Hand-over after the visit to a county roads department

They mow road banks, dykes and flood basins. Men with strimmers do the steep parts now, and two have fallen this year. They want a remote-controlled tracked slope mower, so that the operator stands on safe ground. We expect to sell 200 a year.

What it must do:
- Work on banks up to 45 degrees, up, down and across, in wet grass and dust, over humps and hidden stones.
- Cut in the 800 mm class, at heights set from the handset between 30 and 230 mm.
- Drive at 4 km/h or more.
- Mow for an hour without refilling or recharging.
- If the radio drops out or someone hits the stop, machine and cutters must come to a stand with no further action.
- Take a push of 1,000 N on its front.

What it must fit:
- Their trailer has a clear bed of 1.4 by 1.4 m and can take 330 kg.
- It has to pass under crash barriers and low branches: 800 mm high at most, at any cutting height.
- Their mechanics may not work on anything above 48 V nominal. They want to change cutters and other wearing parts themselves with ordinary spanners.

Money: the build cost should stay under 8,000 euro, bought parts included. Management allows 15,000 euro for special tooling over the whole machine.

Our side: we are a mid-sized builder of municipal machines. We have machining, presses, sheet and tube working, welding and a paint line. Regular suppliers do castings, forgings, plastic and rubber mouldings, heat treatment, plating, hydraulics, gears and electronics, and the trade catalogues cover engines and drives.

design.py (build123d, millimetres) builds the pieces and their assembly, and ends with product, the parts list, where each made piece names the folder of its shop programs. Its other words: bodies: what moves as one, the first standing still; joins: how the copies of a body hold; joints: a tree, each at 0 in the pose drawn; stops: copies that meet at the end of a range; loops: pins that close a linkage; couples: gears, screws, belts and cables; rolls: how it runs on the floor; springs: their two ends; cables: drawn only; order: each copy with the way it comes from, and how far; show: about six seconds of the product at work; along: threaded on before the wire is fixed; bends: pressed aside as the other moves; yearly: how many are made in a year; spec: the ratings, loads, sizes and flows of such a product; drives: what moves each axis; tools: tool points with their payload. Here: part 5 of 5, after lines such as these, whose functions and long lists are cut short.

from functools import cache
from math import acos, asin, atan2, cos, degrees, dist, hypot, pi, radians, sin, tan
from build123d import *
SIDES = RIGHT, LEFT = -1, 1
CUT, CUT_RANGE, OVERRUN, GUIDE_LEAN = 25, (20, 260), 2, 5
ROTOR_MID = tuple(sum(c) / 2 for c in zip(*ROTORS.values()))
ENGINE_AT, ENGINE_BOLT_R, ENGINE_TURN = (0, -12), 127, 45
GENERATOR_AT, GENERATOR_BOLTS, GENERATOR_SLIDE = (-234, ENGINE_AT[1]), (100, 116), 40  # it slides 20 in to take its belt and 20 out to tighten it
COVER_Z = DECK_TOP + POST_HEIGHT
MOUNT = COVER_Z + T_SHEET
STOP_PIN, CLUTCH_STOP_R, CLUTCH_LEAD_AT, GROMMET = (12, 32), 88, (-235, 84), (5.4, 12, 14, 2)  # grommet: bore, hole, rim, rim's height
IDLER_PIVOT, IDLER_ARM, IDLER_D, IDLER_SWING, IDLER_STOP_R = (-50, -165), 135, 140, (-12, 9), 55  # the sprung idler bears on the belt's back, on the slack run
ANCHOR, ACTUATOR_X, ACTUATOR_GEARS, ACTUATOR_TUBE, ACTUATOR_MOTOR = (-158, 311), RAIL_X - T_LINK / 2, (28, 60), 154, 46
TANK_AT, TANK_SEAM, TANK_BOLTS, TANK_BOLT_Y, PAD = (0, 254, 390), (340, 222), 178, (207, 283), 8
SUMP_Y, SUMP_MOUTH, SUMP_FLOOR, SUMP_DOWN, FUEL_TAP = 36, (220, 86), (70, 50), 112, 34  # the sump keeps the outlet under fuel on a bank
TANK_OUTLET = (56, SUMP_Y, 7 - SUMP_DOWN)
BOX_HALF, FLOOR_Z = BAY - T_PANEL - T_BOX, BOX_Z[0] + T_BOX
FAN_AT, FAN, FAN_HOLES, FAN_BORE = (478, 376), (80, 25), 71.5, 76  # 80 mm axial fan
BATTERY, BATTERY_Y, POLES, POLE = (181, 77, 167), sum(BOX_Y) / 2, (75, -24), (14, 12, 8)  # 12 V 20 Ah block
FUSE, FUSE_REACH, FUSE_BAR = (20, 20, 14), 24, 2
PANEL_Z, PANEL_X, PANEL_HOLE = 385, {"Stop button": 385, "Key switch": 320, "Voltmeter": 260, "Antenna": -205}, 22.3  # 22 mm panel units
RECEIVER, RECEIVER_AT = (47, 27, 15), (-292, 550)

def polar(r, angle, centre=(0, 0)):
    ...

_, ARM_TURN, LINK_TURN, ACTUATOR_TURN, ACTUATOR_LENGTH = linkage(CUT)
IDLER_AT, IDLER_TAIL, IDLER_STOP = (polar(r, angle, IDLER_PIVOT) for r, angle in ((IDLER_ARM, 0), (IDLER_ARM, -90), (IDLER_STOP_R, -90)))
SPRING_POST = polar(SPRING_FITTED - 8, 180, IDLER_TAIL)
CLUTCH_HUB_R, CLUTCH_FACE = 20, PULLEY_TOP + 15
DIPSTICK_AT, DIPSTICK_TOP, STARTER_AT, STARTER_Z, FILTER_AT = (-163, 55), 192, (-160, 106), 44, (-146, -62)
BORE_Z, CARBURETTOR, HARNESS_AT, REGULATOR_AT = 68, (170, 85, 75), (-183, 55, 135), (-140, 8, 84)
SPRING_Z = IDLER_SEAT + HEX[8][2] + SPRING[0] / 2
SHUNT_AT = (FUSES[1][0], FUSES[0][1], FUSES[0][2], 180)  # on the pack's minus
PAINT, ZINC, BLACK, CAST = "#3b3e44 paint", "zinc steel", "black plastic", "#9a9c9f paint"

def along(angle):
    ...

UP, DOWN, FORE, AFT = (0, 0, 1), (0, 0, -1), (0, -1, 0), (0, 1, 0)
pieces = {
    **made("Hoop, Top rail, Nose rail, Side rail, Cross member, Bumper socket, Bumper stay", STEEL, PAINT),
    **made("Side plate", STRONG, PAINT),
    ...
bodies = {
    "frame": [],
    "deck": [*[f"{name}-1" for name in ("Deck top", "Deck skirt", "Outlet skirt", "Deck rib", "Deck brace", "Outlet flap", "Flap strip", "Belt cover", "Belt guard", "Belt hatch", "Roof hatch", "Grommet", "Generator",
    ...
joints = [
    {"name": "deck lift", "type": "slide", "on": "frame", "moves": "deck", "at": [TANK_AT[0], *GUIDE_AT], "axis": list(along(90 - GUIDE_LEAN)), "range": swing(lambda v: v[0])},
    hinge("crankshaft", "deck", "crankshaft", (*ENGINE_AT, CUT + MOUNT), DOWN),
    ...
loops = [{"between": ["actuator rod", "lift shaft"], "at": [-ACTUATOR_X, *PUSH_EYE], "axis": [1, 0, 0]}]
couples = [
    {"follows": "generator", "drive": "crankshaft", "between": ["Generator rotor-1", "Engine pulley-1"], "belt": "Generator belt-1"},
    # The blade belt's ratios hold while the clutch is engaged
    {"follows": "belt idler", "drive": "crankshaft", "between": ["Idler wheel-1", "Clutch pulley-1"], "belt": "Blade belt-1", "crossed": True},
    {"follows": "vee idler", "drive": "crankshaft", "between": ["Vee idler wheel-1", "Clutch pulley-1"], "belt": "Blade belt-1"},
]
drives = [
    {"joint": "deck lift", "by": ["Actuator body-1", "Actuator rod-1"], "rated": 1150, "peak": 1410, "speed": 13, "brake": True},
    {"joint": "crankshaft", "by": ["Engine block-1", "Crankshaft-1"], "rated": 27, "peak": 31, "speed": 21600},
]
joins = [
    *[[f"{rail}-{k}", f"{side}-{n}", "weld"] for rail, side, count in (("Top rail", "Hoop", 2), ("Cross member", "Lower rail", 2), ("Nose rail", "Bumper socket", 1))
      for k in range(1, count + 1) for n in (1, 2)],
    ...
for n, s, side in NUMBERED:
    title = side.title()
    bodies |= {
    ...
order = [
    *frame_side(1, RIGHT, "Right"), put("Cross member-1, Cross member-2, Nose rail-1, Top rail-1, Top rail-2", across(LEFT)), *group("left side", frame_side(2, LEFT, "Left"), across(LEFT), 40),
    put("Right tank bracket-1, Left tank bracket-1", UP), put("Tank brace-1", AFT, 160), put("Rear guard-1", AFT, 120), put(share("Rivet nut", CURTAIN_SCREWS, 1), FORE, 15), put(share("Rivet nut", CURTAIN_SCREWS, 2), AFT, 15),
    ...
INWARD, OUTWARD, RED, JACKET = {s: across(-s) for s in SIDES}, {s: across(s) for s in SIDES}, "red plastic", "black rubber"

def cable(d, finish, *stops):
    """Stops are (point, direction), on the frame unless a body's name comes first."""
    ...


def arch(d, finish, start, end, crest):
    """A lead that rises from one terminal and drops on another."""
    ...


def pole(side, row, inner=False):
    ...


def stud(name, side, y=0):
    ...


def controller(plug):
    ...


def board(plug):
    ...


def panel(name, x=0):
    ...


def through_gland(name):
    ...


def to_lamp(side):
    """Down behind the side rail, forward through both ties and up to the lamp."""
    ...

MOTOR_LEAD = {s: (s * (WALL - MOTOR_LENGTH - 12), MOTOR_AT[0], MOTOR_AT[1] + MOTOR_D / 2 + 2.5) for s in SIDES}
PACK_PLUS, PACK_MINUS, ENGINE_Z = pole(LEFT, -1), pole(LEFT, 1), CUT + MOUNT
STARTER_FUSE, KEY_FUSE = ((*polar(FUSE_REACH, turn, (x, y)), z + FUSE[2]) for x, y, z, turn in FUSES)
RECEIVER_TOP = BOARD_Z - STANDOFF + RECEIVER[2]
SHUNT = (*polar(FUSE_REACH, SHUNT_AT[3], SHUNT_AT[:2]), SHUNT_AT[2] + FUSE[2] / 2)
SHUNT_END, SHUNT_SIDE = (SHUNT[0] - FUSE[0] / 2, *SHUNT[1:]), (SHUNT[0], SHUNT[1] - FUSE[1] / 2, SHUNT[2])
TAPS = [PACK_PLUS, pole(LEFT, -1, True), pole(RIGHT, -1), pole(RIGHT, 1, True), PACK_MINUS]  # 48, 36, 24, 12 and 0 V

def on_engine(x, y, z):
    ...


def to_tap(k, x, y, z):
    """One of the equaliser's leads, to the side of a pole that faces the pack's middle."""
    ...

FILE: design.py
# Rails
#   48 V: four 12 V 20 Ah blocks in series, 120 A through breaker and contactor on 16 mm2. The generator adds up to 50 A through the regulator and its fuse, on the battery's side
#     of the breaker; the shunt on the pack's minus lets the regulator hold the batteries' share to 6 A, and the equaliser keeps the four blocks level.
#   12 V: the converter, 20 A, behind a 30 A fuse on the pack's plus and the key switch; it feeds the relay board, all on 2.5 mm2.
#   Safe 12 V: through the stop button and relay K8, which holds itself and is pulled in only by turning the key to reset; 17 A on 2.5 mm2.
#   12 V for starting: the first block, 120 A for seconds, through a 150 A fuse on its pole and the solenoid, on 16 mm2; the equaliser puts its charge back.
#   5 V: the relay board's regulator, 0.1 A, for its processor and the receiver.
# Loads
#   Track motors, 55 A peak each: the motor controller's two channels; phases on 6 mm2, Hall sensors and brake in the same 16 mm conduit.
#   Lift actuator, 7 A: the 30 A relays K1 and K2 reverse it, and its own limit switches stop it; 1.5 mm2 in conduit.
#   Starter: relay K3 and the solenoid; a second 16 mm2 lead returns from the engine block to the shunt and earths the machine.
#   Ignition: relay K4 earths the magneto unless it is held. Fuel solenoid, 0.4 A: relay K6; it shuts if its wire breaks. Both share the return's conduit.
#   Blade clutch, 4 A: relay K7, through the same conduit; without current it brakes the blades, and the engine goes on charging.
#   Lamps, 0.75 A each: relay K5. Fan, 0.2 A: on with the key. Contactor coil, 0.5 A: relay K6.
#   Stop button: all but fan and radio hang on the safe rail, so it brakes the blades, stops engine, starter and lift, drops the contactor and lets the track brakes close.
#     Releasing it starts nothing. Losing the radio drops relays K1 to K7, with the same result.
#   Receiver: two channels to the motor controller and five to the relay board; its antenna stands outside the steel box. Voltmeter: across the converter's input.
# The starter's lead, the generator's loom and the fuel hose are cut 100 longer than they are drawn, for the deck's lift
# The clutch's lead is cut 50 longer, with the slack above the cover, so that the clutch can be lowered
cables = [
    *[cable(7, RED, ((POLE[0] / 2 - x, y, z - 4), OUTWARD[LEFT]), ((x - POLE[0] / 2, y, z - 4), OUTWARD[LEFT])) for x, y, z in (pole(LEFT, row, True) for row in SIDES)],
    arch(7, RED, pole(RIGHT, -1), pole(RIGHT, 1), 468),
    cable(7, RED, *[((PACK_PLUS[0] + run, PACK_PLUS[1], PACK_PLUS[2] - 4), OUTWARD[LEFT]) for run in (POLE[0] / 2, 25)], (stud("Breaker", RIGHT), DOWN)),
    arch(7, RED, stud("Breaker", LEFT), stud("Contactor", LEFT), 352),
    cable(7, RED, (stud("Contactor", RIGHT), UP), ((200, 496, 445), OUTWARD[RIGHT]), ((-260, 505, 445), OUTWARD[RIGHT]), (controller("plus"), DOWN)),
    cable(7, JACKET, (SHUNT_END, OUTWARD[RIGHT]), ((70, 540, 468), OUTWARD[RIGHT]), ((-100, 535, 480), OUTWARD[RIGHT]), ((-280, 535, 470), OUTWARD[RIGHT]), (controller("minus"), DOWN)),
    cable(7, RED, ((STARTER_FUSE[0] + FUSE[0] / 2, STARTER_FUSE[1], STARTER_FUSE[2] - FUSE[2] / 2), OUTWARD[LEFT]), ((165, 530, 460), OUTWARD[LEFT]), ((215, 555, 390), DOWN), (stud("Starter solenoid", RIGHT), OUTWARD[LEFT])),
    arch(6, RED, stud("Charge regulator", RIGHT, -10), stud("Breaker", RIGHT), 355),
    cable(6, JACKET, (stud("Charge regulator", RIGHT, 20), UP), ((300, 500, 425), OUTWARD[RIGHT]), ((180, 510, 446), OUTWARD[RIGHT]), (SHUNT_SIDE, AFT)),
    cable(3, JACKET, (stud("Charge regulator", 0, 20), UP), ((310, 510, 432), OUTWARD[RIGHT]), ((170, 545, 462), OUTWARD[RIGHT]), ((*SHUNT[:2], SHUNT_AT[2] + FUSE[2]), DOWN)),
    *[to_tap(k, *at) for k, at in enumerate(TAPS)],
    cable(4, RED, (KEY_FUSE, UP), ((170, 430, 485), OUTWARD[LEFT]), ((270, 440, 450), along(-30)), ((305, 500, PANEL_Z), AFT), (panel("Key switch", -4), AFT)),
    cable(4, RED, (panel("Key switch", 4), FORE), ((338, 505, 350), DOWN), (stud("Converter", RIGHT, -15), DOWN)),
    arch(4, JACKET, stud("Converter", LEFT, -15), stud("Charge regulator", RIGHT, 20), 335),
    cable(4, JACKET, (panel("Voltmeter"), FORE), ((280, 500, 360), OUTWARD[LEFT]), (stud("Converter", RIGHT, 5), DOWN)),
    cable(6, JACKET, (stud("Converter", LEFT, 15), UP), ((405, 510, 410), along(110)), ((340, 480, 460), OUTWARD[RIGHT]), ((-260, 495, 435), OUTWARD[RIGHT]), (board("supply"), DOWN)),
    cable(6, JACKET, (board("stop"), UP), ((-260, 480, 455), OUTWARD[LEFT]), ((330, 470, 440), OUTWARD[LEFT]), (panel("Stop button"), AFT)),
    cable(4, JACKET, (board("reset"), UP), ((-260, 490, 445), OUTWARD[LEFT]), ((265, 485, 438), OUTWARD[LEFT]), (panel("Key switch"), AFT)),
    cable(4, JACKET, (board("contactor"), UP), ((-225, 455, 436), OUTWARD[LEFT]), ((215, 462, 436), OUTWARD[LEFT]), (stud("Contactor", 0, -14), DOWN)),
    cable(4, JACKET, (board("solenoid"), UP), ((-285, 545, 436), OUTWARD[LEFT]), ((215, 515, 450), OUTWARD[LEFT]), (stud("Starter solenoid", 0, -14), DOWN)),
    cable(4, JACKET, (board("fan"), UP), ((-372, 470, 366), OUTWARD[RIGHT]), ((FAN[1] - BOX_HALF, FAN_AT[0] - 38, FAN_AT[1] - 14), OUTWARD[RIGHT])),
    cable(2, RED, *[((-BOX_HALF - 1, *polar(r, 200, FAN_AT)), along(200)) for r in (14, 36)]),
    arch(4, JACKET, (RECEIVER_AT[0] - 10, RECEIVER_AT[1], RECEIVER_TOP), board("receiver"), 350),
    arch(3, JACKET, (*RECEIVER_AT, RECEIVER_TOP), controller("signal"), 348),
    cable(3, JACKET, ((RECEIVER_AT[0] - 18, RECEIVER_AT[1], RECEIVER_TOP), UP), ((-240, 515, 385), OUTWARD[LEFT]), (panel("Antenna"), AFT)),
    cable(16, BLACK, (controller("right motor"), UP), ((-366, 480, 440), FORE), *through_gland("right motor"), (MOTOR_LEAD[RIGHT], DOWN)),
    cable(16, BLACK, (controller("left motor"), UP), ((-290, 515, 478), OUTWARD[LEFT]), ((290, 515, 480), OUTWARD[LEFT]), *through_gland("left motor"), (MOTOR_LEAD[LEFT], DOWN)),
    cable(12, BLACK, (board("actuator"), UP), ((-385, 480, 405), UP), *through_gland("actuator"), ((-395, 220, 400), along(195)), ((-422, 20, 355), FORE), ((-ACTUATOR_X, -110, 356), FORE),
          ("actuator", (-ACTUATOR_X, *polar(ACTUATOR_MOTOR, ACTUATOR_TURN - 90, polar(ACTUATOR_GEARS[0], ACTUATOR_TURN, ANCHOR))), along(ACTUATOR_TURN))),
    cable(5, JACKET, (board("right lamp"), UP), ((-315, 475, 395), OUTWARD[RIGHT]), *through_gland("right lamp"), ((-425, 250, 405), along(200)), *to_lamp(RIGHT)),
    cable(5, JACKET, (board("left lamp"), UP), ((-230, 450, 450), OUTWARD[LEFT]), ((340, 470, 445), OUTWARD[LEFT]), *through_gland("left lamp"), ((428, 265, 395), along(215)), *to_lamp(LEFT)),
    cable(12, BLACK, (stud("Starter solenoid", LEFT), UP), ((210, 490, 463), OUTWARD[RIGHT]), ((-190, 500, 480), OUTWARD[RIGHT]), *through_gland("starter"), ((-257, 340, 372), along(-150)),
          ("deck", (-245, 150, 275), FORE), ("deck", on_engine(STARTER_AT[0] - 33, STARTER_AT[1], STARTER_Z + 28), INWARD[RIGHT])),
    cable(7, JACKET, (SHUNT_END, OUTWARD[RIGHT]), ((40, 520, 460), OUTWARD[RIGHT]), ((-160, 485, 450), OUTWARD[RIGHT]), through_gland("engine")[0]),
    *[cable(4, JACKET, (board(name), UP), ((-245, 460, 385), OUTWARD[LEFT]), through_gland("engine")[0]) for name in ("ignition", "clutch")],
    # Engine loom: an open loop over the starter's and the generator's leads, long enough to bend on more than 3.5 diameters at every height
    cable(16, BLACK, *through_gland("engine"), ((-237, 325, 394), (-0.54, -0.77, 0.34)), ("deck", (-328, 120, 336), (*polar(1, -72), 0)),
          ("deck", on_engine(HARNESS_AT[0] - 11, *HARNESS_AT[1:]), INWARD[RIGHT])),
    cable(5, JACKET, ("deck", on_engine(HARNESS_AT[0], HARNESS_AT[1] + 12, HARNESS_AT[2]), AFT), ("deck", (-215, 78, ENGINE_Z + 105), DOWN),
          *[("deck", (*CLUTCH_LEAD_AT, CUT + z), DOWN) for z in (MOUNT + 10, COVER_Z - 10)],
          ("deck", (-170, 78, CUT + CLUTCH_FACE + 8), OUTWARD[LEFT]), ("deck", (*polar(62, 150, ENGINE_AT), CUT + CLUTCH_FACE + 8), (*polar(1, -30), 0))),
    cable(3, "yellow plastic", ("deck", on_engine(HARNESS_AT[0], HARNESS_AT[1] + 6, HARNESS_AT[2] - 47), DOWN), ("deck", on_engine(-176, 42, 76), FORE),
          ("deck", on_engine(REGULATOR_AT[0] - 16, REGULATOR_AT[1] + 14, REGULATOR_AT[2] + 8), INWARD[RIGHT])),
    cable(16, BLACK, (stud("Charge regulator", LEFT, 0), UP), ((310, 470, 466), OUTWARD[RIGHT]), ((-215, 500, 462), OUTWARD[RIGHT]), *through_gland("generator"), ((-278, 325, 385), FORE),
          ("deck", (-275, 130, 270), FORE), ("deck", (*polar(55, 120, GENERATOR_AT), ENGINE_Z + 60), (*polar(1, -60), 0))),
    # Fuel hose: from the tap behind the left bracket, then in an open loop to the pump in the air box, clear of the deck at every height
    cable(10, JACKET, ((TANK_OUTLET[0] + FUEL_TAP, TANK_AT[1] + TANK_OUTLET[1], TANK_AT[2] + TANK_OUTLET[2]), OUTWARD[LEFT]), ((195, 352, 300), OUTWARD[LEFT]), ((250, 290, 375), FORE),
          ("deck", (262, 125, ENGINE_Z + 85), FORE), ("deck", on_engine(CARBURETTOR[0] + 40, *CARBURETTOR[1:]), INWARD[LEFT])),
]

product = {
    "name": "Remote-controlled tracked slope mower",
    "yearly": 200,
    "pieces": pieces, "bodies": bodies, "joins": joins, "joints": joints, "loops": loops, "couples": couples, "drives": drives, "order": order, "cables": cables,
    "stops": [{"joint": "idler arm", "at": end, "between": ["Idler arm-1", "Stop pin-2"]} for end in IDLER_SWING],
    "springs": [{"copy": "Idler spring-1", "from": ["deck", [SPRING_POST[0] - 4, SPRING_POST[1], CUT + SPRING_Z]], "to": ["idler arm", [IDLER_TAIL[0] + 4, IDLER_TAIL[1], CUT + SPRING_Z]]}],
    "bends": [["Blade belt-1", "Idler wheel-1"]],
    "rolls": {"along": list(FORE), "wheels": [["right front idler", "Wheel-1"], ["left front idler", "Wheel-5"]], "driven_by": "right front idler"},
    "tools": [{"on": "Deck top-1", "at": [*ROTOR_MID, CUT], "payload_kg": 0}],
    "show": [
        {"move": {"crankshaft": 720, "deck lift": 225}, "seconds": 2},
        {"move": {"crankshaft": 1440, "deck lift": 35}, "seconds": 2},
        {"move": {"crankshaft": 3600, "right sprocket": 360, "left sprocket": 360}, "seconds": 3, "steady": True}],
    # The sprocket's load is one track's pull of 1150 N on a 45 degree bank.
    "spec": {"size": [1210, 1210, None], "grams": 285500, "volts": 48, "loads": [{"joint": "right sprocket", "newton_metres": 110}, {"on": "Bumper-1", "newtons": 1000, "way": list(AFT)}]},
}
